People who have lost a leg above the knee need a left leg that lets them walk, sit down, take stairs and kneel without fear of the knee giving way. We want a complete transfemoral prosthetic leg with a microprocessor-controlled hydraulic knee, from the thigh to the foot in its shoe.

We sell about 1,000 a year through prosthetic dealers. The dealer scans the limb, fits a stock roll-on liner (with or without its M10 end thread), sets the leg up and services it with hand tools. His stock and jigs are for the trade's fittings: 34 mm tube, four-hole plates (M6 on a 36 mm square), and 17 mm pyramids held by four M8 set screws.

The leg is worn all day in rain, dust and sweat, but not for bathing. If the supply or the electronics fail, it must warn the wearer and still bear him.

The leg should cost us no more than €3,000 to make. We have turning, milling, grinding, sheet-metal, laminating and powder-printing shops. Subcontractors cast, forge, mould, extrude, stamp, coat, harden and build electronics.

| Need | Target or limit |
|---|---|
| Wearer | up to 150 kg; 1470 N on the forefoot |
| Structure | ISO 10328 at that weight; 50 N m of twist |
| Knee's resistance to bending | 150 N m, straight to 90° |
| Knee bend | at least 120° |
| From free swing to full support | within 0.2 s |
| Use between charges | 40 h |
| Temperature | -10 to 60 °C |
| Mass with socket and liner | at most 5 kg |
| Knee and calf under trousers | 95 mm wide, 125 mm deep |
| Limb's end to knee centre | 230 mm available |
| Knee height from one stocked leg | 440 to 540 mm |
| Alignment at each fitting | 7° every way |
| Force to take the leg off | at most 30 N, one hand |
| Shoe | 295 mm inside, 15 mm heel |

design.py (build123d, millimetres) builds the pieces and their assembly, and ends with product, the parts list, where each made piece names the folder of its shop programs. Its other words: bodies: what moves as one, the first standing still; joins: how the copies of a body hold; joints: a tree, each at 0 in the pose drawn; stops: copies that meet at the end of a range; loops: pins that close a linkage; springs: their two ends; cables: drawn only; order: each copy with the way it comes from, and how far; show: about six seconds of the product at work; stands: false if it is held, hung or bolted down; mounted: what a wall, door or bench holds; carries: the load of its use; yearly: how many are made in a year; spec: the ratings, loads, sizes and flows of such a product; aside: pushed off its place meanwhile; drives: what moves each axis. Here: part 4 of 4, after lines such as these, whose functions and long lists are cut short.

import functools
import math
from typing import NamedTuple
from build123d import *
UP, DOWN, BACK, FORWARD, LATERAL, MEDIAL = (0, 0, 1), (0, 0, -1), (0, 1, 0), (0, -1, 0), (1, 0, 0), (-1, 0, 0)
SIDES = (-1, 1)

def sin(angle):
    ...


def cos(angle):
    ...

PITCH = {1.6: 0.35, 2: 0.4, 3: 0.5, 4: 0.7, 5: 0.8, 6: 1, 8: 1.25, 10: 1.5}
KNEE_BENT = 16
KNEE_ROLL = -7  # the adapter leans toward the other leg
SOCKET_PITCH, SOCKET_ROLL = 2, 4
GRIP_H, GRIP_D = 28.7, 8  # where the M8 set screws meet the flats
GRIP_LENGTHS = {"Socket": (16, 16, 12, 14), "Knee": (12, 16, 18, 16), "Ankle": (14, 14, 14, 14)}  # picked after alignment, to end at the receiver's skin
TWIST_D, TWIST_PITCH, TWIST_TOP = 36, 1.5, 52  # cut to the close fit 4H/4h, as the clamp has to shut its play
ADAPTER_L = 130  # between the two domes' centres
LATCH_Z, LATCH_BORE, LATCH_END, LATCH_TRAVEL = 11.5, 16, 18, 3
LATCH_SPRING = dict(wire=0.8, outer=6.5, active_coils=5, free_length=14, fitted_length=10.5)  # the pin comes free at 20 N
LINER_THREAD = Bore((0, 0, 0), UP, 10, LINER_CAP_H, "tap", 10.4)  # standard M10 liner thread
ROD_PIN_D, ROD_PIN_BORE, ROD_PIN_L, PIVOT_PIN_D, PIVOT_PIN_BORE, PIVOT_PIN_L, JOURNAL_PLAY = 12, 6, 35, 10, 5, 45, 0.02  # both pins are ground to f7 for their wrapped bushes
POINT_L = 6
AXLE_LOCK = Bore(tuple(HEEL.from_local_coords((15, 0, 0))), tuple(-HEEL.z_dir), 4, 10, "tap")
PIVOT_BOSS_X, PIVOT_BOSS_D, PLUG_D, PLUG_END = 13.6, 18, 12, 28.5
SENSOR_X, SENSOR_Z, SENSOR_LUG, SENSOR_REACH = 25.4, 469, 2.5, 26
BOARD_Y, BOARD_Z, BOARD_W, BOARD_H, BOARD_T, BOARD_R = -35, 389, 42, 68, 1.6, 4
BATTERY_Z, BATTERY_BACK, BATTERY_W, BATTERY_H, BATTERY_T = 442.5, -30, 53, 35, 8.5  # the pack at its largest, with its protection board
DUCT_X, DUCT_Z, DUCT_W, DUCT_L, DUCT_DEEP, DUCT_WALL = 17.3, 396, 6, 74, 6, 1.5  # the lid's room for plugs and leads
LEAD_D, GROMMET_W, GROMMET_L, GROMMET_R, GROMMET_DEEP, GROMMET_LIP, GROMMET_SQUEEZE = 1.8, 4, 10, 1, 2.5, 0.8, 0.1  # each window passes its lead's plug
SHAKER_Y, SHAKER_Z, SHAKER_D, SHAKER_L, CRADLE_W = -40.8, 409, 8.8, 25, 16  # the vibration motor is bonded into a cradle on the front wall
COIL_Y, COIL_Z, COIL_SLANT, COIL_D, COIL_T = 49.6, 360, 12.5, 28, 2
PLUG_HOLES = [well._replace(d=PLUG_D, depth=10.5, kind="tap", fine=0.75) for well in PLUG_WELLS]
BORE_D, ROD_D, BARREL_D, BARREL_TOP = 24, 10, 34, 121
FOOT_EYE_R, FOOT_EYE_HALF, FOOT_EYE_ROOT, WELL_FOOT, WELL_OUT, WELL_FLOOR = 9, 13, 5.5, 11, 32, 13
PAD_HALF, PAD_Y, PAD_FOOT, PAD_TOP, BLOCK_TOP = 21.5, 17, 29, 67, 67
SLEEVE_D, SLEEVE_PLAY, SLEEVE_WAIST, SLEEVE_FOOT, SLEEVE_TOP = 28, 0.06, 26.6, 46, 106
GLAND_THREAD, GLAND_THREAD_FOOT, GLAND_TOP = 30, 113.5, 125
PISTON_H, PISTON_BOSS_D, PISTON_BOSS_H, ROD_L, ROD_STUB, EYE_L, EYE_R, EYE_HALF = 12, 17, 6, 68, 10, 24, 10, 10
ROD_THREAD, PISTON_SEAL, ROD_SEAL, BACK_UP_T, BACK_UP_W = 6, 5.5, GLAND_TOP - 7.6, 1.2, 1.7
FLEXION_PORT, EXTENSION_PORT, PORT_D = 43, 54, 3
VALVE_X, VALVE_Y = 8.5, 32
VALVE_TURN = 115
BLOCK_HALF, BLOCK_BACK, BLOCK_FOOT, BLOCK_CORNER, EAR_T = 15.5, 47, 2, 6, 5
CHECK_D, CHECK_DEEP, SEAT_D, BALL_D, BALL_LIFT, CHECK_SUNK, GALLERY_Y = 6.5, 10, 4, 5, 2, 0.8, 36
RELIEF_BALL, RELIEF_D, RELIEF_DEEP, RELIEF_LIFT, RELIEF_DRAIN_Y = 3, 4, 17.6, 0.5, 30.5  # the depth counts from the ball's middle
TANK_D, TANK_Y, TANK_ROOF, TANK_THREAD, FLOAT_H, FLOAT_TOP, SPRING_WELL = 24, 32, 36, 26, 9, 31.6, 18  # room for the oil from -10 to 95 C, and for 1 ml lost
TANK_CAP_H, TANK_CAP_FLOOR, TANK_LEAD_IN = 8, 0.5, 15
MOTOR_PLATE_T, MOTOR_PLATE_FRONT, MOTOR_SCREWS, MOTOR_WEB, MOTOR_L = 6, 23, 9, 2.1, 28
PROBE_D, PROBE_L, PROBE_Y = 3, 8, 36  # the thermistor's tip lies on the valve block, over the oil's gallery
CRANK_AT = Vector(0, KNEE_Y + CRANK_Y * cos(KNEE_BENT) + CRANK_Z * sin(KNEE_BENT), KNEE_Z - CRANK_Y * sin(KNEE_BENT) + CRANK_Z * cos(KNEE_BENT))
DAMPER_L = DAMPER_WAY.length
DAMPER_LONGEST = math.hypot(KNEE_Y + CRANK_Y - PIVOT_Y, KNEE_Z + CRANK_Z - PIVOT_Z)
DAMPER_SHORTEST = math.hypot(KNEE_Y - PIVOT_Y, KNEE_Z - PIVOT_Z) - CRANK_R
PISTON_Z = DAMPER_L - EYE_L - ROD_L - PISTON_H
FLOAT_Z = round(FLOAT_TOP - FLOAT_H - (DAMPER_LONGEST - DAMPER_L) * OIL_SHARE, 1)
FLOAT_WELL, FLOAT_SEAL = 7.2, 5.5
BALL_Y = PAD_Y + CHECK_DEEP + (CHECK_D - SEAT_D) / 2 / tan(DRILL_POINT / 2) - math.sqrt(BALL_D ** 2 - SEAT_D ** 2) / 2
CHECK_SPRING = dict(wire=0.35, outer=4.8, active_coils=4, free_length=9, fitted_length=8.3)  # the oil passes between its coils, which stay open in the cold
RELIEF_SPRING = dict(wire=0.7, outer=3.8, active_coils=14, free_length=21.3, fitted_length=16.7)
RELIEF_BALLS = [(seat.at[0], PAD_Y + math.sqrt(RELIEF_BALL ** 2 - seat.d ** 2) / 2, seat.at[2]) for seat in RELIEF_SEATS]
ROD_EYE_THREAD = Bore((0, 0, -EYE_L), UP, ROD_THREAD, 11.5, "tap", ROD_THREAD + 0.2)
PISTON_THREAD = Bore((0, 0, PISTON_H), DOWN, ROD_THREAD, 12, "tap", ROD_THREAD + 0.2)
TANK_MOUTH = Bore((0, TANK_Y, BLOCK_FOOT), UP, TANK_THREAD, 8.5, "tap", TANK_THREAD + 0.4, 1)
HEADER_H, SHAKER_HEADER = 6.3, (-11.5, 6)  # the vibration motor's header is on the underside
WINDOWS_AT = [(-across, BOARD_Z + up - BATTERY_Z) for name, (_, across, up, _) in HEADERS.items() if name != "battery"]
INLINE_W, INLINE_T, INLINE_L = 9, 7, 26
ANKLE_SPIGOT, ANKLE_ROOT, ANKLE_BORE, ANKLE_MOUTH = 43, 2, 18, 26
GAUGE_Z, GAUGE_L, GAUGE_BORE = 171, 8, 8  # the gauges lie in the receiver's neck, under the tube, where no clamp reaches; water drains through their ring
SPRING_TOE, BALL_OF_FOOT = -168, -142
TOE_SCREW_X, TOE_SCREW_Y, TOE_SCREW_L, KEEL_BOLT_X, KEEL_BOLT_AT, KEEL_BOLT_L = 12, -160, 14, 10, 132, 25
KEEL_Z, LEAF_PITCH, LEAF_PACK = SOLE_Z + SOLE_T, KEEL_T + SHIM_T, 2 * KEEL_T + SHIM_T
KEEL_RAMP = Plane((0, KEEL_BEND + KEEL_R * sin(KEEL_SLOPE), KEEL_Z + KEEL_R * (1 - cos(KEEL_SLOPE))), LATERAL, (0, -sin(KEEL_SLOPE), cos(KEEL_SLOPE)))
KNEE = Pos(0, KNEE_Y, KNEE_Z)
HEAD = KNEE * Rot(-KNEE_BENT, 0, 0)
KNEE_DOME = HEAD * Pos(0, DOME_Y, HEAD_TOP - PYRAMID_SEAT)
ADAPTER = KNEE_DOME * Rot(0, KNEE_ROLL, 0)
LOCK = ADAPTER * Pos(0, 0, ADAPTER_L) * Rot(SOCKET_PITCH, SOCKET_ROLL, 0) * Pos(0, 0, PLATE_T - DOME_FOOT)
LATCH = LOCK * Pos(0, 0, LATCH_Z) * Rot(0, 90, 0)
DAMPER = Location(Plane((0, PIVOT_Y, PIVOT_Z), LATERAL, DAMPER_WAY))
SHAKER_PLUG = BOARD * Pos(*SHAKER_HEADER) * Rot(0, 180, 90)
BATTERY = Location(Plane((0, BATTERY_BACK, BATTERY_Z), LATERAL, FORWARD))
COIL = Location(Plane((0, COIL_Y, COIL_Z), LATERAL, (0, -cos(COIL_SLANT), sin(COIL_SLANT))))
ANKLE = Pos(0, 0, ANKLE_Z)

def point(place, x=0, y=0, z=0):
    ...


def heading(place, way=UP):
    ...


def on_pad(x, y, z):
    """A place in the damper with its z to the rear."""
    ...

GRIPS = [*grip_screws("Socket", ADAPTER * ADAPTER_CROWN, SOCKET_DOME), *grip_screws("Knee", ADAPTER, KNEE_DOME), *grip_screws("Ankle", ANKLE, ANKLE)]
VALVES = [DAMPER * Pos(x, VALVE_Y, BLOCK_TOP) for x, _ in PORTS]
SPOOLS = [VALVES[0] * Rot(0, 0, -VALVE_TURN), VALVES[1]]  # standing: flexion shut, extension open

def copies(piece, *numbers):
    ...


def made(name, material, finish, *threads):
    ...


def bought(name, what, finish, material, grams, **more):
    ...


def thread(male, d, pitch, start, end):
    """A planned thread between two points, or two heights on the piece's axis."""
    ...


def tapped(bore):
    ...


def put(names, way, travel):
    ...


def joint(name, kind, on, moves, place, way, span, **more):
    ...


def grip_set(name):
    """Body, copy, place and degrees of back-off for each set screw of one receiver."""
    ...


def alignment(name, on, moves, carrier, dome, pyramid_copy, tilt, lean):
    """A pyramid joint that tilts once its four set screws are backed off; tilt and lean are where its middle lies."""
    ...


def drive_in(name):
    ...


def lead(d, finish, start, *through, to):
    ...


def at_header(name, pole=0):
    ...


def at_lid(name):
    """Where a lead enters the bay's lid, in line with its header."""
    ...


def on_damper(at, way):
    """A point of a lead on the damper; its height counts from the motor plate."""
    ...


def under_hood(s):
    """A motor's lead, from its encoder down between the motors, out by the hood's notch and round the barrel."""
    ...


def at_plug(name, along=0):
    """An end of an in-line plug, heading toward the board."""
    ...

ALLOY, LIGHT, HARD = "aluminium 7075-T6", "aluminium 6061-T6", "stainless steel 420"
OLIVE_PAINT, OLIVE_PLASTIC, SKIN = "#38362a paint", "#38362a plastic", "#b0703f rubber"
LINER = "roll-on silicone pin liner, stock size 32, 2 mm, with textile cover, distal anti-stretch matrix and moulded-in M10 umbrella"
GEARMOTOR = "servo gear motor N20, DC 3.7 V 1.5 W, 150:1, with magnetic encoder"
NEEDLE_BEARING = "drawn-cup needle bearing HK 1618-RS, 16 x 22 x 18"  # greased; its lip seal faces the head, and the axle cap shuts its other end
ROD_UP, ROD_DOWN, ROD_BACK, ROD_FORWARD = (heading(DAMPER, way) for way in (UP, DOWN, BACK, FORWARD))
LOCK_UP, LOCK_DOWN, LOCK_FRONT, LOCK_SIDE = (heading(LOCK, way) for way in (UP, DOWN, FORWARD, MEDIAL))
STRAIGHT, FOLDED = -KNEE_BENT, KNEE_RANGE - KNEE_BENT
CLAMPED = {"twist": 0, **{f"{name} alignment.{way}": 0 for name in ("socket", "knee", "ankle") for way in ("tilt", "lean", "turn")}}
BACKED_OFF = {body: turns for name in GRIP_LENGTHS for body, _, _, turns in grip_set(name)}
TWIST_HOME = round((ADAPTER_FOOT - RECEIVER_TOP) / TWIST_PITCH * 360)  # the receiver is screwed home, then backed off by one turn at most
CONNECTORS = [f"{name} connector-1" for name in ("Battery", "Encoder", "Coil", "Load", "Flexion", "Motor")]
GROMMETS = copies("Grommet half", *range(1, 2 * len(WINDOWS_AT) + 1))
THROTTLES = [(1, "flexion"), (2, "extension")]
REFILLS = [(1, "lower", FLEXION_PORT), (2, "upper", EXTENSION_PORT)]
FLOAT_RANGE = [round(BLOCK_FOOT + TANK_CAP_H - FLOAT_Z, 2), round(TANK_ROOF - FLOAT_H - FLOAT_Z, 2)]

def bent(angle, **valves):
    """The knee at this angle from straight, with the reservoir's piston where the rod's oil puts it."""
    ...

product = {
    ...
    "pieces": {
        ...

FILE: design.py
        **made("Pivot plug", ALLOY, "#38362a anodised", thread(True, PLUG_D, PLUG_HOLES[0].pitch, PIVOT_PIN_L / 2, PLUG_END)),
        **made("Sleeve", "alloy steel 42CrMo4", "steel"),
        **made("Extension spring", "spring steel", "steel"),
        **made("Piston", ALLOY, "grey anodised", tapped(PISTON_THREAD)),
        **made("Piston rod", HARD, "chrome", thread(True, ROD_THREAD, 1, -ROD_STUB, -2), thread(True, ROD_THREAD, 1, ROD_L + 2, ROD_L + ROD_STUB)),
        **made("Gland", ALLOY, "black anodised", thread(True, GLAND_THREAD, 1, GLAND_THREAD_FOOT + 0.5, BARREL_TOP - 1.5)),
        **made("Rod eye", ALLOY, "grey anodised", tapped(ROD_EYE_THREAD)),
        **made("Valve block", ALLOY, "grey anodised", tapped(TANK_MOUTH)),
        **made("Check spring", "stainless steel 304", "stainless steel"),
        **made("Relief spring", "spring steel", "steel"),
        **made("Valve sleeve", HARD, "stainless steel"),
        **made("Valve spool", HARD, "stainless steel"),
        **made("Drive collar", "stainless steel 303", "stainless steel"),
        **made("Motor hood", "PC-ABS V0", "black plastic"),
        **made("Motor plate", LIGHT, "aluminium"),
        **made("Reservoir piston", "acetal (POM)", "white plastic"),
        **made("Reservoir spring", "spring steel", "steel"),
        **made("Reservoir cap", LIGHT, "aluminium", thread(True, TANK_THREAD, 1, 2, 7)),
        **made("Tube clamp", ALLOY, "black anodised"),
        **made("Shin tube", ALLOY, "#625f4c anodised"),
        **made("Tube ring", ALLOY, "black anodised"),
        **made("Ankle receiver", ALLOY, "polished aluminium"),
        **made("Ankle block", ALLOY, "black anodised"),
        **made("Keel", "alloy steel 42CrMo4", "black zinc flake"),
        **made("Helper leaf", "alloy steel 42CrMo4", "black zinc flake"),
        **made("Leaf shim", "aluminium 5052-H32", "aluminium"),
        **made("Leaf pad", "rubber NR", "black rubber"),
        **made("Sole plate", ALLOY, "#23292c paint"),
        **made("Heel wedge", "foam", "grey foam"),  # microcellular polyurethane of 0.6 g/cm3 and 6 MPa in compression
        **made("Foot shell", "foam", SKIN),  # polyurethane with an integral skin
        **made("Shell sole", "foam", SKIN),
        "Guide screw": {"bought": "ISO4762 M5x16", "finish": "blackened steel"},
        "Pinch screw": {"bought": "ISO4762 M5x16"},
        "Set screw": {"bought": f"ISO4026 M4x{POINT_L}"},
        "Spool screw": {"bought": "ISO4026 M2x3"},
        "Pyramid bolt": {"bought": "ISO4762 M8x16"},
        "Clock pin": {"bought": "ISO2338 4x12"},
        "Socket bolt": {"bought": "ISO10642 M5x25"},
        "Fill plug": {"bought": "ISO7380 M4x6"},
        **{f"Alignment screw {length} mm": {"bought": f"ISO4026 M{GRIP_D}x{length}"} for *_, length in GRIPS},
        "Plate screw": {"bought": "ISO10642 M6x16"},
        "Keel bolt": {"bought": f"ISO7380 M8x{KEEL_BOLT_L}"},
        "Toe screw": {"bought": f"ISO10642 M5x{TOE_SCREW_L}"},
        "Toe nut": {"bought": "ISO7040 M5"},
        "Button screw": {"bought": "ISO7380 M3x10"},
        "Short screw": {"bought": "ISO7380 M3x6"},
        "Cap screw": {"bought": "ISO4762 M3x12"},
        "Motor screw": {"bought": "ISO4762 M1.6x4"},
        "Check ball": {"bought": "BALL 5"},
        "Relief ball": {"bought": "BALL 3"},
        "Small seal": {"bought": "ORING 4.2x1"},
        "Relief seal": {"bought": "ORING 5x1"},
        "Check seal": {"bought": "ORING 6.5x1"},
        "Valve seal": {"bought": "ORING 8x1"},
        "Rod seal": {"bought": "ORING 9.5x2"},
        "Reservoir seal": {"bought": "ORING 21x1.5"},
        "Piston seal": {"bought": "ORING 20.5x2"},
        "Barrel seal": {"bought": "ORING 26x1"},
        **bought("Liner", LINER, "grey fabric", "silicone", 232),
        **bought("Liner cap", LINER, "aluminium", "aluminium", 14, threads=[tapped(LINER_THREAD)]),
        **bought("Sealing washer", "copper sealing washer DIN 7603 A 4 x 8 x 1", "copper", "copper", 0.3),
        **bought("Socket spacer", "aluminium spacer sleeve 10 x 5.3 x 12", "aluminium", "aluminium", 1.8),
        **bought("Back-up ring", "split PTFE back-up ring 20.6 x 24 x 1.2", "white plastic", "PTFE", 0.3, flexible=True),
        **bought("Rod back-up ring", "split PTFE back-up ring 10 x 13.4 x 1.2", "white plastic", "PTFE", 0.2, flexible=True),
        **bought("Barrel back-up ring", "split PTFE back-up ring 26.4 x 28 x 1", "white plastic", "PTFE", 0.15, flexible=True),
        **bought("Needle bearing cup", NEEDLE_BEARING, "steel", "hardened steel", 8),
        **bought("Needle bearing rollers", NEEDLE_BEARING, "steel", "hardened steel", 10),
        **bought("Thrust washer", "PTFE-lined thrust washer 16 x 30 x 1.5", "bronze", "bronze", 5.6),
        **bought("Circlip", "internal circlip DIN 472 12 x 1", "stainless steel", "stainless spring steel", 0.4, flexible=True),
        **bought("Eye bush", "PTFE-lined wrapped bush 12 x 14 x 20", "bronze", "bronze", 6),
        **bought("Pivot bush", "PTFE-lined wrapped bush 10 x 12 x 12", "bronze", "bronze", 3),
        **bought("Rod bush", "PTFE-lined wrapped bush 10 x 12 x 8", "bronze", "bronze", 2),
        **bought("Rod wiper", "steel-cased NBR rod wiper 10 x 16 x 3", "black rubber", "rubber NBR", 0.5),
        **bought("Ring magnet", "bonded ring magnet 26 x 20 x 3, magnetised across", "nickel", "neodymium", 4),
        **bought("Knee angle encoder", "potted Hall angle encoder 3.3 V, I2C", "black plastic", "plastic", 3),
        **bought("Load sensor", "load sensor 3.3 V: foil strain gauges for axial load and moment on a potted amplifier ring, I2C", "black plastic", "plastic", 4),
        **bought("Oil thermistor", "NTC thermistor probe 10 k, 3 x 8, -40 to 125 C", "stainless steel", "stainless steel", 0.3),
        **bought("Battery", "lithium-ion battery 803450, 3.7 V 1.5 Ah, with protection circuit and thermistor, 53 x 35 x 8.5", "silver", "lithium-ion cell", 30),
        **bought("Charging coil", "inductive charging receiver 5 V 2 W, with ferrite, rectifier and holding magnet", "copper", "copper", 6),
        **bought("Valve motor", GEARMOTOR, "steel", "steel", 11,
                 threads=[thread(False, 1.6, PITCH[1.6], (0, s * MOTOR_SCREWS / 2, 0), (0, s * MOTOR_SCREWS / 2, 3.2)) for s in SIDES]),
        **bought("Valve motor shaft", GEARMOTOR, "steel", "steel", 0.6),
        **bought("Coil connector", "JST SH header with keyed plug, 2 poles, 1 A", "white plastic", "PA6", 0.2),
        **bought("Battery connector", "Molex Pico-Clasp header with keyed plug, 3 poles, 2 A", "white plastic", "PA6", 0.2),
        **bought("Encoder connector", "JST SH header with keyed plug, 4 poles, 1 A", "white plastic", "PA6", 0.2),
        **bought("Load connector", "JST SH header with keyed plug, 5 poles, 1 A", "white plastic", "PA6", 0.3),
        **bought("Motor connector", "JST SH header with keyed plug, 6 poles, 1 A", "white plastic", "PA6", 0.3),
        **bought("Flexion connector", "JST SH header with keyed plug, 7 poles, 1 A", "white plastic", "PA6", 0.3),
        **bought("Vibration connector", "JST SH header with keyed plug, 2 poles, 1 A", "white plastic", "PA6", 0.2),
        **bought("Vibration motor", "encapsulated vibration motor 8.8 x 25, DC 3.7 V 0.5 W", "steel", "steel", 5),
        **bought("Sound vent", "acoustic vent membrane on a self-adhesive PET ring, 8 across, IP67", "black fabric", "PET", 0.02),
        **bought("In-line plug", "sealed in-line plug and socket, keyed, 8 poles, 2 A, IP67", "black plastic", "PA6", 2),
    },
    "bodies": {  # the thrust washers and needle rollers float between head and shank
        "socket": ["Socket-1"],
        "liner": ["Liner-1", "Liner cap-1", "Lock pin-1"],
        "latch": ["Latch-1", "Release button-1"],
        "adapter": ["Adapter tube-1", "Pinch screw-1"],
        "receiver": ["Knee receiver-1"],
        "head": ["Knee head-1", "Pyramid-1", "Pyramid bolt-1", "Clock pin-1", "Knee axle-1", "Rod pin-1", "Ring magnet-1", "Set screw-1",
                 *(copy for piece in ("Circlip", "Thrust washer", "Needle bearing rollers") for copy in copies(piece, 1, 2))],
        "shank": ["Frame-1", "Flexion stop-1", "Stop plate-1", "Knee angle encoder-1", "Battery pad-1", "Battery-1", "Bay lid-1", "Bay gasket-1", "Main board-1", "Calf cover-1",
                  "Charging coil-1", "Vibration motor-1", "Vibration connector-1", "Sound vent-1", *CONNECTORS, *GROMMETS, "Pivot pin-1", "Tube clamp-1", "Pinch screw-2",
                  "Shin tube-1", "Tube ring-1", "Ankle receiver-1", "Load sensor-1", *copies("Button screw", 1, 2, 3), *copies("Short screw", *range(1, 8)),
                  *copies("Cap screw", 1, 2, 3, 4), *copies("In-line plug", 1, 2, 3, 4),
                  *(copy for piece in ("Needle bearing cup", "Bearing insert", "Axle cap", "Extension bumper", "Pivot plug") for copy in copies(piece, 1, 2))],
        "cylinder": ["Cylinder-1", "Sleeve-1", "Gland-1", "Rod bush-1", "Rod seal-1", "Rod back-up ring-1", "Rod wiper-1", "Valve block-1", "Motor plate-1", "Fill plug-1", "Sealing washer-1",
                     "Reservoir cap-1", "Extension spring-1", "Reservoir spring-1", "Motor hood-1", "Oil thermistor-1", *copies("Cap screw", 5, 6, 7, 8, 9, 10), *copies("Motor screw", 1, 2, 3, 4),
                     *copies("Small seal", 1, 2), *copies("Relief seal", 1, 2), *copies("Valve seal", 1, 2, 3, 4),
                     *(copy for piece in ("Pivot bush", "Barrel seal", "Barrel back-up ring", "Check seal", "Check spring", "Relief spring", "Valve sleeve", "Valve motor") for copy in copies(piece, 1, 2))],
        "rod": ["Piston rod-1", "Piston-1", "Piston seal-1", "Rod eye-1", "Eye bush-1", *copies("Back-up ring", 1, 2)],
        **{f"{name} spool": [f"Valve spool-{n}", f"Drive collar-{n}", f"Spool screw-{n}", f"Small seal-{n + 2}", f"Valve motor shaft-{n}"] for n, name in THROTTLES},
        **{f"{name} relief ball": [f"Relief ball-{n}"] for n, name, _ in REFILLS},
        **{f"{name} ball": [f"Check ball-{n}"] for n, name, _ in REFILLS},
        "reservoir piston": ["Reservoir piston-1", "Reservoir seal-1"],
        "foot": ["Ankle block-1", "Pyramid-2", "Pyramid bolt-2", "Clock pin-2", "Keel-1", "Helper leaf-1", "Leaf shim-1", "Leaf pad-1", "Sole plate-1", "Foot shell-1", "Shell sole-1",
                 *(copy for piece in ("Keel bolt", "Toe screw", "Toe nut", "Heel wedge") for copy in copies(piece, 1, 2))],
        **{body: [copy] for name in GRIP_LENGTHS for body, copy, _, _ in grip_set(name)},
    },
    "joins": [
        ["Clock pin-1", "Knee head-1", "press"], ["Ring magnet-1", "Knee head-1", "glue"], ["Flexion stop-1", "Stop plate-1", "glue"],
        *([f"{a}-{n}", b.format(n), how] for n in (1, 2) for a, b, how in (
            ("Bearing insert", "Frame-1", "glue"), ("Needle bearing cup", "Bearing insert-{}", "press"), ("Axle cap", "Bearing insert-{}", "glue"),
            ("Extension bumper", "Frame-1", "glue"), ("Pivot bush", "Cylinder-1", "press"),
            ("Valve sleeve", "Valve block-1", "glue"), ("Heel wedge", "Sole plate-1", "glue"))),
        *([f"In-line plug-{n}", "Frame-1", "glue"] for n in (1, 2, 3, 4)),
        *([copy, "Main board-1", "solder"] for copy in (*CONNECTORS, "Vibration connector-1")),
        *([copy, "Bay lid-1", "glue"] for copy in (*GROMMETS, "Sound vent-1")), ["Vibration motor-1", "Frame-1", "glue"], ["Rod pin-1", "Knee head-1", "press"],
        ["Battery pad-1", "Frame-1", "glue"], ["Charging coil-1", "Calf cover-1", "glue"], ["Tube clamp-1", "Frame-1", "glue"], ["Tube clamp-1", "Shin tube-1", "clamp"],
        ["Ankle receiver-1", "Shin tube-1", "glue"], ["Load sensor-1", "Ankle receiver-1", "glue"], ["Eye bush-1", "Rod eye-1", "press"], ["Rod bush-1", "Gland-1", "press"],
        ["Rod wiper-1", "Gland-1", "press"], ["Clock pin-2", "Ankle block-1", "press"], ["Motor hood-1", "Motor plate-1", "glue"], ["Bay gasket-1", "Frame-1", "glue"],
        *(["Socket-1", copy, "glue"] for copy in ("Lock body-1", "Guide dish-1", *copies("Socket spacer", 1, 2, 3, 4))),
        ["Leaf pad-1", "Helper leaf-1", "glue"], ["Shell sole-1", "Foot shell-1", "glue"], ["Oil thermistor-1", "Motor plate-1", "glue"],
    ],
    # Under 1470 N the leaves bend 11 mm at the ball and 18 mm at the toes, and the heel sinks 9 mm; that is no joint here
    "joints": [
        joint("lock release", "slide", "socket", "latch", LATCH, UP, [0, LATCH_TRAVEL]),
        joint("liner", "slide", "socket", "liner", LOCK, UP, [0, 190], after={"lock release": LATCH_TRAVEL}, comes_out=True, holds_by=["Lock pin-1", "Latch-1"]),
        *alignment("Socket", "socket", "adapter", "adapter", ADAPTER * Pos(0, 0, ADAPTER_L), "Socket adapter-1", SOCKET_ROLL, -SOCKET_PITCH),
        joint("twist", "screw", "adapter", "receiver", ADAPTER * Pos(0, 0, TWIST_TOP - 5), UP, [TWIST_HOME - 360, TWIST_HOME], pitch=TWIST_PITCH,
              holds_by=["Adapter tube-1", "Knee receiver-1"], lifted=True),  # past one turn it goes on unscrewing
        *alignment("Knee", "receiver", "head", "receiver", KNEE_DOME, "Pyramid-1", KNEE_ROLL, 0),
        joint("knee", "hinge", "head", "shank", KNEE, LATERAL, [STRAIGHT, FOLDED], holds_by="load", lifted=True),  # oil behind the shut flexion valve holds it
        joint("damper swing", "hinge", "shank", "cylinder", DAMPER, LATERAL, [-2.2, 6.2]),
        joint("damper stroke", "slide", "cylinder", "rod", DAMPER * Pos(0, 0, SLEEVE_TOP), UP, [math.floor(10 * (DAMPER_SHORTEST - DAMPER_L)) / 10, math.ceil(100 * (DAMPER_LONGEST - DAMPER_L)) / 100]),
        joint("flexion valve", "hinge", "cylinder", "flexion spool", VALVES[0], UP, [0, VALVE_TURN]),
        joint("extension valve", "hinge", "cylinder", "extension spool", VALVES[1], DOWN, [0, VALVE_TURN]),
        joint("reservoir", "slide", "cylinder", "reservoir piston", DAMPER * Pos(0, TANK_Y, FLOAT_Z), UP, FLOAT_RANGE, holds_by="load"),  # oil couples it to the rod
        *(joint(f"{name} check", "slide", "cylinder", f"{name} ball", on_pad(0, BALL_Y, z), DOWN, [0, BALL_LIFT], holds_by="load") for _, name, z in REFILLS),
        *(joint(f"{name} relief", "slide", "cylinder", f"{name} relief ball", on_pad(*at), UP, [0, RELIEF_LIFT], holds_by="load") for (_, name, _), at in zip(REFILLS, RELIEF_BALLS)),
        *alignment("Ankle", "shank", "foot", "shank", ANKLE, "Pyramid-2", 0, 0),
    ],
    "loops": [{"between": ["rod", "head"], "at": list(CRANK_AT), "axis": list(LATERAL)}],
    "stops": [
        {"joint": "knee", "at": STRAIGHT, "between": ["Knee head-1", "Extension bumper-1"]},
        {"joint": "knee", "at": FOLDED, "between": ["Knee head-1", "Flexion stop-1"]},
        {"joint": "lock release", "at": 0, "between": ["Latch-1", "Cartridge-1"]},
        {"joint": "lock release", "at": LATCH_TRAVEL, "between": ["Latch-1", "Lock body-1"]},
        {"joint": "twist", "at": TWIST_HOME, "between": ["Knee receiver-1", "Adapter tube-1"]},
        *({"joint": f"{name} check", "at": 0, "between": [f"Check ball-{n}", "Valve block-1"]} for n, name, _ in REFILLS),
        *({"joint": f"{name} relief", "at": 0, "between": [f"Relief ball-{n}", "Cylinder-1"]} for n, name, _ in REFILLS),
        *({"joint": f"{name} valve", "at": end, "between": [f"Spool screw-{n}", f"Valve sleeve-{n}"]} for n, name in THROTTLES for end in (0, VALVE_TURN)),
        {"joint": "reservoir", "at": FLOAT_RANGE[0], "between": ["Reservoir piston-1", "Reservoir cap-1"]},
        {"joint": "reservoir", "at": FLOAT_RANGE[1], "between": ["Reservoir piston-1", "Valve block-1"]},
    ],
    "springs": [
        {"copy": "Latch spring-1", "from": ["socket", point(LATCH, z=LATCH_END)], "to": ["latch", point(LATCH, z=LATCH_END - LATCH_SPRING["fitted_length"])]},
        {"copy": "Extension spring-1", "from": ["cylinder", point(DAMPER, z=WELL_FLOOR)], "to": ["rod", point(DAMPER, z=PISTON_Z)]},
        {"copy": "Reservoir spring-1", "from": ["cylinder", point(DAMPER, 0, TANK_Y, BLOCK_FOOT + TANK_CAP_FLOOR)], "to": ["reservoir piston", point(DAMPER, 0, TANK_Y, FLOAT_Z + FLOAT_WELL)]},
        *({"copy": f"Relief spring-{n}", "from": ["cylinder", point(DAMPER, x, y + RELIEF_DEEP, z)],
           "to": [f"{name} relief ball", point(DAMPER, x, y + RELIEF_DEEP - RELIEF_SPRING["fitted_length"], z)]} for (n, name, _), (x, y, z) in zip(REFILLS, RELIEF_BALLS)),
        *({"copy": f"Check spring-{n}", "from": ["cylinder", point(DAMPER, 0, PAD_Y - CHECK_SUNK, z)],
           "to": [f"{name} ball", point(DAMPER, 0, PAD_Y - CHECK_SUNK + CHECK_SPRING["fitted_length"], z)]} for n, name, z in REFILLS),
    ],
    # The knee has no drive: the hip moves it and throttled oil brakes it. The controller turns only the two valves.
    "drives": [{"joint": f"{name} valve", "by": [f"Valve motor-{n}", f"Valve motor shaft-{n}"], "rated": 0.05, "peak": 0.14, "speed": 700} for n, name in THROTTLES],
    # Rails: battery 3.7 V, 2 A fused; logic 3.3 V, 30 mA, from the board's regulator; charge 5 V, 0.25 A, from the coil.
    # Flexion and extension motors: a 4 A MOSFET bridge each (a motor takes 0.4 A, 1 A stalled), with their encoders on 6 cores each; the oil thermistor takes a seventh in the flexion lead.
    # The valves are homed against a stop, seen as a stall on their shunts, after every reset or watchdog and whenever the leg stands still: flexion shut, extension open.
    # Knee angle encoder: 4-core I2C lead. Load sensor: 5-core I2C lead up the tube, zeroed after alignment. Battery: 3 cores with its thermistor. Coil: 2 cores.
    # Warnings: the vibration motor (0.15 A, a low-side MOSFET, 2 cores) shakes the frame, and the beeper, driven push-pull, sounds through the lid's vent.
    # At 70 C in the damper the knee warns; at 80 C it goes to its safe mode until it has cooled, 15 K short of what reservoir and seals are sized for.
    # There is no stop button. On a fault, or if the battery's rail falls under 3.2 V, it warns and goes to that mode: flexion valve nearly shut, extension valve open.
    # A 0.47 F capacitor behind a diode holds the rail up for that when cell, fuse or plug has opened: it gives 0.35 C, and parking takes 0.1.
    "cables": [
        *(cable for s, (_, name) in zip(SIDES, THROTTLES) for cable in (
            {"d": LEAD_D, "finish": "black rubber", "through": [*under_hood(s), ["shank", [s * 28, 30, 420], [s * 0.3, -0.3, 1]], at_plug(name, INLINE_L)]},
            lead(LEAD_D, "black rubber", at_plug(name), ((s * 30, -20, 417), DOWN), ((s * 26, -10, 393), (-s * 0.2, 0.2, -1)), ((s * 20, -13, 380), (-s * 0.7, -0.7, -0.4)),
                 at_lid(name), to=at_header(name)))),
        *(lead(0.6, f"{colour} rubber", on_damper((s * 0.5, PROBE_Y, PROBE_L - MOTOR_PLATE_T), UP), to=on_damper((5 - VALVE_X, PROBE_Y - 1, MOTOR_L - 2 + s * 0.5), MEDIAL))
          for s, colour in zip(SIDES, ("yellow", "black"))),
        *(lead(0.6, f"{colour} rubber", ["shank", [SHAKER_L / 2, SHAKER_Y, SHAKER_Z + s * 0.5], list(LATERAL)], ((19 + s * 0.5, SHAKER_Y, SHAKER_Z - 6), DOWN),
               ((14, BOARD_Y - HEADER_H - 1.9, BOARD_Z + SHAKER_HEADER[1] - s * 0.5), MEDIAL), to=["shank", point(SHAKER_PLUG, -s * 0.5, 0, HEADER_H), list(BACK)])
          for s, colour in zip(SIDES, ("red", "blue"))),
        # Unplugged, the sensor's lead comes out with the tube, and is pushed down it while the tube is cut to length; what is then spare coils inside
        lead(LEAD_D, "grey rubber", ["shank", [(GAUGE_BORE + ANKLE_BORE) / 4, 0, GAUGE_Z + GAUGE_L], list(UP)], ((7, 2, 304), (0.3, 0, 1)), ((19, 2, 320), (0.4, 0, 1)), ((26, 12, 350), (0, 0.5, 1)),
             ((26, 36, 400), UP), to=at_plug("load", INLINE_L)),
        lead(LEAD_D, "grey rubber", ["shank", [SENSOR_X, -12, SENSOR_Z + 4], list(DOWN)], ((24, -12, 430), DOWN), ((19, -14, 411), (-0.4, -0.5, -0.8)), at_lid("angle"), to=at_header("angle")),
        *(lead(0.8, f"{colour} rubber", ["shank", point(BATTERY, up - DUCT_X, 3 - BATTERY_H / 2), list(BACK)], ((up - DUCT_X, -26, 420), DOWN), to=at_header("battery", up))
          for colour, up in (("red", -1), ("black", 0), ("yellow", 1))),
        lead(LEAD_D, "black rubber", ["shank", point(COIL, -COIL_D / 2, 0, COIL_T / 2), list(MEDIAL)], ((-26, 38, 372), (-0.1, -0.4, 1)), ((-26, 36, 400), UP), to=at_plug("coil", INLINE_L)),
        *(lead(LEAD_D, "black rubber", at_plug(name), ((s * 27, -5, 402), (-s * 0.2, 0.4, -1)), ((s * 26, -4, 380), DOWN), ((s * 22, -14, 366), (-s * 0.6, -0.7, -0.3)),
               at_lid(name), to=at_header(name))
          for s, name in zip(SIDES, ("coil", "load"))),
    ],
    # Medium thread lock goes on all set screws, on the screws of socket, lock, pyramids, damper and foot, and on the threads of lock pin, button, rod and pivot plugs.
    # Axle caps and motor hood are stuck with silicone, and can be prised off; it also beds motor plate and grommets, and fills the hood's notch.
    # Retaining compound above its upper O-ring keeps each valve sleeve from turning.
    # The oil is no piece: it is filled under vacuum, rod out, until a gauge through the cap's vent finds the reservoir's piston at its height
    "order": [
        {"put": ["Frame-1"]},
        put("Tube clamp-1", DOWN, 50), put("Battery pad-1", BACK, 100), put("Battery-1", BACK, 100), put("Vibration motor-1", BACK, 100),
        {"group": "board", "steps": [{"put": ["Main board-1"]}, put(CONNECTORS, BACK, 10), put("Vibration connector-1", FORWARD, 10)]},
        put("@board", BACK, 100), put(copies("Short screw", 5, 6, 7), BACK, 100),
        put("Bay gasket-1", BACK, 100), put("Bay lid-1", BACK, 100), put(copies("Short screw", 1, 2, 3, 4), BACK, 100),  # the plugs pass its windows and go home before the lid shuts
        put(GROMMETS[:len(WINDOWS_AT)], BACK, 100), put([*GROMMETS[len(WINDOWS_AT):], "Sound vent-1"], BACK, 100),
        {"group": "stop", "steps": [{"put": ["Stop plate-1"]}, put("Flexion stop-1", BACK, 10)]},
        put("@stop", BACK, 100), put([*copies("Extension bumper", 1, 2), "Knee angle encoder-1", *copies("In-line plug", 1, 2, 3, 4)], BACK, 100),
        put(copies("Button screw", 1, 2, 3), BACK, 100),
        *({"put": [f"Bearing insert-{n}"], "path": [[-s * 15, 0, 0], [0, 60, 0]]} for n, s in zip((1, 2), SIDES)),
        *(put([f"Needle bearing cup-{n}", f"Needle bearing rollers-{n}"], (s, 0, 0), 25) for n, s in zip((1, 2), SIDES)),
        {"group": "gland", "steps": [{"put": ["Gland-1"]}, put("Rod seal-1", ROD_UP, 20), put("Rod back-up ring-1", ROD_UP, 20), put("Rod wiper-1", ROD_UP, 10),
                                     put("Barrel back-up ring-2", ROD_DOWN, 15), put(["Rod bush-1", "Barrel seal-2"], ROD_DOWN, 15)]},
        {"group": "piston", "steps": [{"put": ["Piston-1"]}, put("Piston seal-1", ROD_DOWN, 15), put("Back-up ring-1", ROD_DOWN, 15), put("Back-up ring-2", ROD_UP, 15),
                                      put("Piston rod-1", ROD_UP, 15)]},
        {"group": "sleeve", "steps": [{"put": ["Sleeve-1"]}, put("Barrel back-up ring-1", ROD_DOWN, 10), put("Barrel seal-1", ROD_DOWN, 10)]},
        {"group": "rod eye", "steps": [{"put": ["Rod eye-1"]}, put("Eye bush-1", LATERAL, 15)]},
        *({"group": f"{name} spool", "steps": [{"put": [f"Valve spool-{n}"]}, put(f"Small seal-{n + 2}", ROD_UP, 15)]} for n, name in THROTTLES),
        *({"group": f"{name} sleeve", "steps": [{"put": [f"Valve sleeve-{n}"]}, put(f"Valve seal-{2 * n - 1}", ROD_DOWN, 10), put(f"Valve seal-{2 * n}", ROD_UP, 15)]}
          for n, name in THROTTLES),
        {"group": "motors", "steps": [{"put": ["Motor plate-1"]}, *(put([f"Valve motor-{n}", f"Valve motor shaft-{n}"], ROD_UP, 15) for n in (1, 2)),
                                      put(copies("Motor screw", 1, 2, 3, 4), ROD_DOWN, 15), put(copies("Drive collar", 1, 2), ROD_DOWN, 10),
                                      *(put(f"Spool screw-{n}", heading(place, BACK), 10) for n, place in zip((1, 2), SPOOLS))]},
        {"group": "valves", "steps": [
            {"put": ["Valve block-1"]},
            {"group": "reservoir", "steps": [{"put": ["Reservoir piston-1"]}, put("Reservoir seal-1", ROD_UP, 10)]},
            put("@reservoir", ROD_DOWN, 40), put("Reservoir spring-1", ROD_DOWN, 35), put("Reservoir cap-1", ROD_DOWN, 15),
            put("@flexion sleeve", ROD_UP, 30), put("@extension sleeve", ROD_UP, 30), put("@flexion spool", ROD_UP, 30), put("@extension spool", ROD_UP, 30), put("@motors", ROD_UP, 30),
            put(copies("Cap screw", 9, 10), ROD_UP, 40), put("Oil thermistor-1", ROD_UP, 40), put("Motor hood-1", ROD_UP, 35),
            put([*copies("Check ball", 1, 2), *copies("Relief spring", 1, 2)], ROD_FORWARD, 25),
            put([*copies("Check spring", 1, 2), *copies("Check seal", 1, 2), *copies("Small seal", 1, 2), *copies("Relief seal", 1, 2)], ROD_FORWARD, 15)]},
        {"group": "head", "steps": [{"put": ["Knee head-1"]}, put("Clock pin-1", heading(HEAD), 15), put("Pyramid-1", heading(HEAD), 20),
                                    put("Pyramid bolt-1", heading(HEAD, DOWN), 50), put("Ring magnet-1", LATERAL, 10)]},
        {"group": "damper", "steps": [
            {"put": ["Cylinder-1"]}, put("Pivot bush-1", MEDIAL, 20), put("Pivot bush-2", LATERAL, 20), put("@sleeve", ROD_UP, 80), put("Extension spring-1", ROD_UP, 110),
            put("@piston", ROD_UP, 50), put("@gland", ROD_UP, 75), put("@rod eye", ROD_UP, 15),
            put(copies("Relief ball", 1, 2), ROD_BACK, 15), put("@valves", ROD_BACK, 20), put(copies("Cap screw", 5, 6, 7, 8), ROD_BACK, 35),
            put("Sealing washer-1", ROD_BACK, 10), put("Fill plug-1", ROD_BACK, 15), put("@head", FORWARD, 40), put("Circlip-1", MEDIAL, 10), put("Rod pin-1", LATERAL, 45), put("Circlip-2", LATERAL, 10)]},
        put("@damper", BACK, 100), put(copies("Thrust washer", 1, 2), BACK, 60), put("Knee axle-1", LATERAL, 85), put("Set screw-1", heading(HEAD * AXLE_LOCK.seat()), 30),

        put("Pivot plug-1", MEDIAL, 25), put("Pivot pin-1", LATERAL, 60), put("Pivot plug-2", LATERAL, 25), put("Axle cap-1", MEDIAL, 10), put("Axle cap-2", LATERAL, 10),
        {"group": "tube", "steps": [{"put": ["Ankle receiver-1"]}, put("Load sensor-1", DOWN, 35), put("Tube ring-1", UP, 50), put("Shin tube-1", UP, 50)]},
        put("@tube", DOWN, 50), put("Pinch screw-2", LATERAL, 40),
        {"group": "cover", "steps": [{"put": ["Calf cover-1"]}, put("Charging coil-1", FORWARD, 40)]},
        put("@cover", BACK, 40), put(copies("Cap screw", 1, 2, 3, 4), BACK, 30),
        {"group": "foot", "steps": [
            {"put": ["Ankle block-1"]}, put("Clock pin-2", UP, 15), put("Pyramid-2", UP, 20), put("Pyramid bolt-2", DOWN, 90),
            *(put(copy, -KEEL_RAMP.z_dir, 20) for copy in ("Helper leaf-1", "Leaf pad-1", "Leaf shim-1", "Keel-1")), put(copies("Keel bolt", 1, 2), -KEEL_RAMP.z_dir, 30), put("Sole plate-1", DOWN, 20),
            put(copies("Toe screw", 1, 2), DOWN, 20), put(copies("Toe nut", 1, 2), UP, 15), *(put(copy, (0, cos(15), sin(15)), 90) for copy in copies("Heel wedge", 1, 2)),
            put("Foot shell-1", UP, 180), put("Shell sole-1", DOWN, 30)]},  # a worn shell is levered off over the heel with a shoehorn
        put("@foot", DOWN, 25), *drive_in("Ankle"),
        put("Knee receiver-1", heading(ADAPTER), 25), *drive_in("Knee"), put("Adapter tube-1", heading(ADAPTER), 20), put("Pinch screw-1", heading(ADAPTER, LATERAL), 30),
        {"group": "socket", "steps": [
            {"put": ["Lock body-1"]}, put("Socket-1", LOCK_UP, 20), put(copies("Socket spacer", 1, 2, 3, 4), LOCK_UP, 230), put("Guide dish-1", LOCK_UP, 230),
            put(copies("Socket bolt", 1, 2, 3, 4), LOCK_UP, 240), put("Hollow screw-1", LOCK_UP, 240),
            put("Latch spring-1", LOCK_SIDE, 50), put("Latch-1", LOCK_SIDE, 45), put(copies("Guide screw", 1, 2), LOCK_FRONT, 25),
            put("Socket adapter-1", LOCK_DOWN, 10), put(copies("Plate screw", 1, 2, 3, 4), LOCK_DOWN, 40)]},
        put("@socket", heading(ADAPTER), 25), *drive_in("Socket"),
        {"group": "liner", "steps": [{"put": ["Liner-1", "Liner cap-1"]}, put("Lock pin-1", LOCK_DOWN, 15)]},
        {**put("@liner", LOCK_UP, 260), "aside": {"Latch-1": [2.2 * v for v in heading(LATCH)]}},
        put("Cartridge-1", LOCK_SIDE, 50), put("Release button-1", LOCK_SIDE, 15),
    ],
    "show": [
        {"move": bent(4), "seconds": 0.3}, {"move": bent(15, flexion=40), "seconds": 0.35}, {"move": bent(2, flexion=VALVE_TURN), "seconds": 0.35},
        {"move": bent(65, flexion=85), "seconds": 0.6}, {"move": bent(0, flexion=0, extension=35), "seconds": 0.6},
        {"move": bent(130, flexion=70, extension=0), "seconds": 1}, {"move": bent(KNEE_BENT, flexion=0), "seconds": 0.9},
        {"move": {"lock release": LATCH_TRAVEL}, "seconds": 0.2}, {"move": {"liner": 45}, "seconds": 0.4}, {"move": {"liner": 0}, "seconds": 0.4}, {"move": {"lock release": 0}, "seconds": 0.2},
        {"move": BACKED_OFF, "seconds": 0.3},
        {"move": {**CLAMPED, "socket alignment.tilt": SOCKET_ROLL, "knee alignment.tilt": KNEE_ROLL, "twist": 15, "ankle alignment.lean": 7}, "seconds": 0.5},
        {"move": CLAMPED, "seconds": 0.5}, {"move": dict.fromkeys(BACKED_OFF, 0), "seconds": 0.3},
    ],
    "stands": False,
    "mounted": ["Socket-1"],  # the wearer's thigh holds it
    "carries": [{"on": ["Keel-1"], "newtons": 1470, "way": list(UP)}],  # the ground's push under a wearer of 150 kg
    "spec": {
        "grams": 3700,
        "volts": 3.7, "watts": 0.1, "run_hours": 40, "celsius": [-10, 60],  # watts: the mean over a day
        "loads": [{"on": "Keel-1", "newtons": 1470, "way": list(UP), "at": [0, BALL_OF_FOOT, KEEL_Z]},
                  {"joint": "knee", "newton_metres": 150}, {"in": "Cylinder-1", "bar": 240}],
        "flows": [
            {"of": "oil", "bar": 240, "in": point(DAMPER, z=FLEXION_PORT - 5), "out": point(DAMPER, 0, TANK_Y, TANK_ROOF - 1.5),
             "open": {"flexion valve": VALVE_TURN}, "shut": {"flexion valve": 0}, "bore": 2},
            {"of": "oil", "bar": 100, "in": point(DAMPER, 8.5, 0, SLEEVE_TOP - 4), "out": point(DAMPER, 0, TANK_Y, TANK_ROOF - 1.5),
             "open": {"extension valve": 0}, "shut": {"extension valve": VALVE_TURN}},
        ],
    },
}
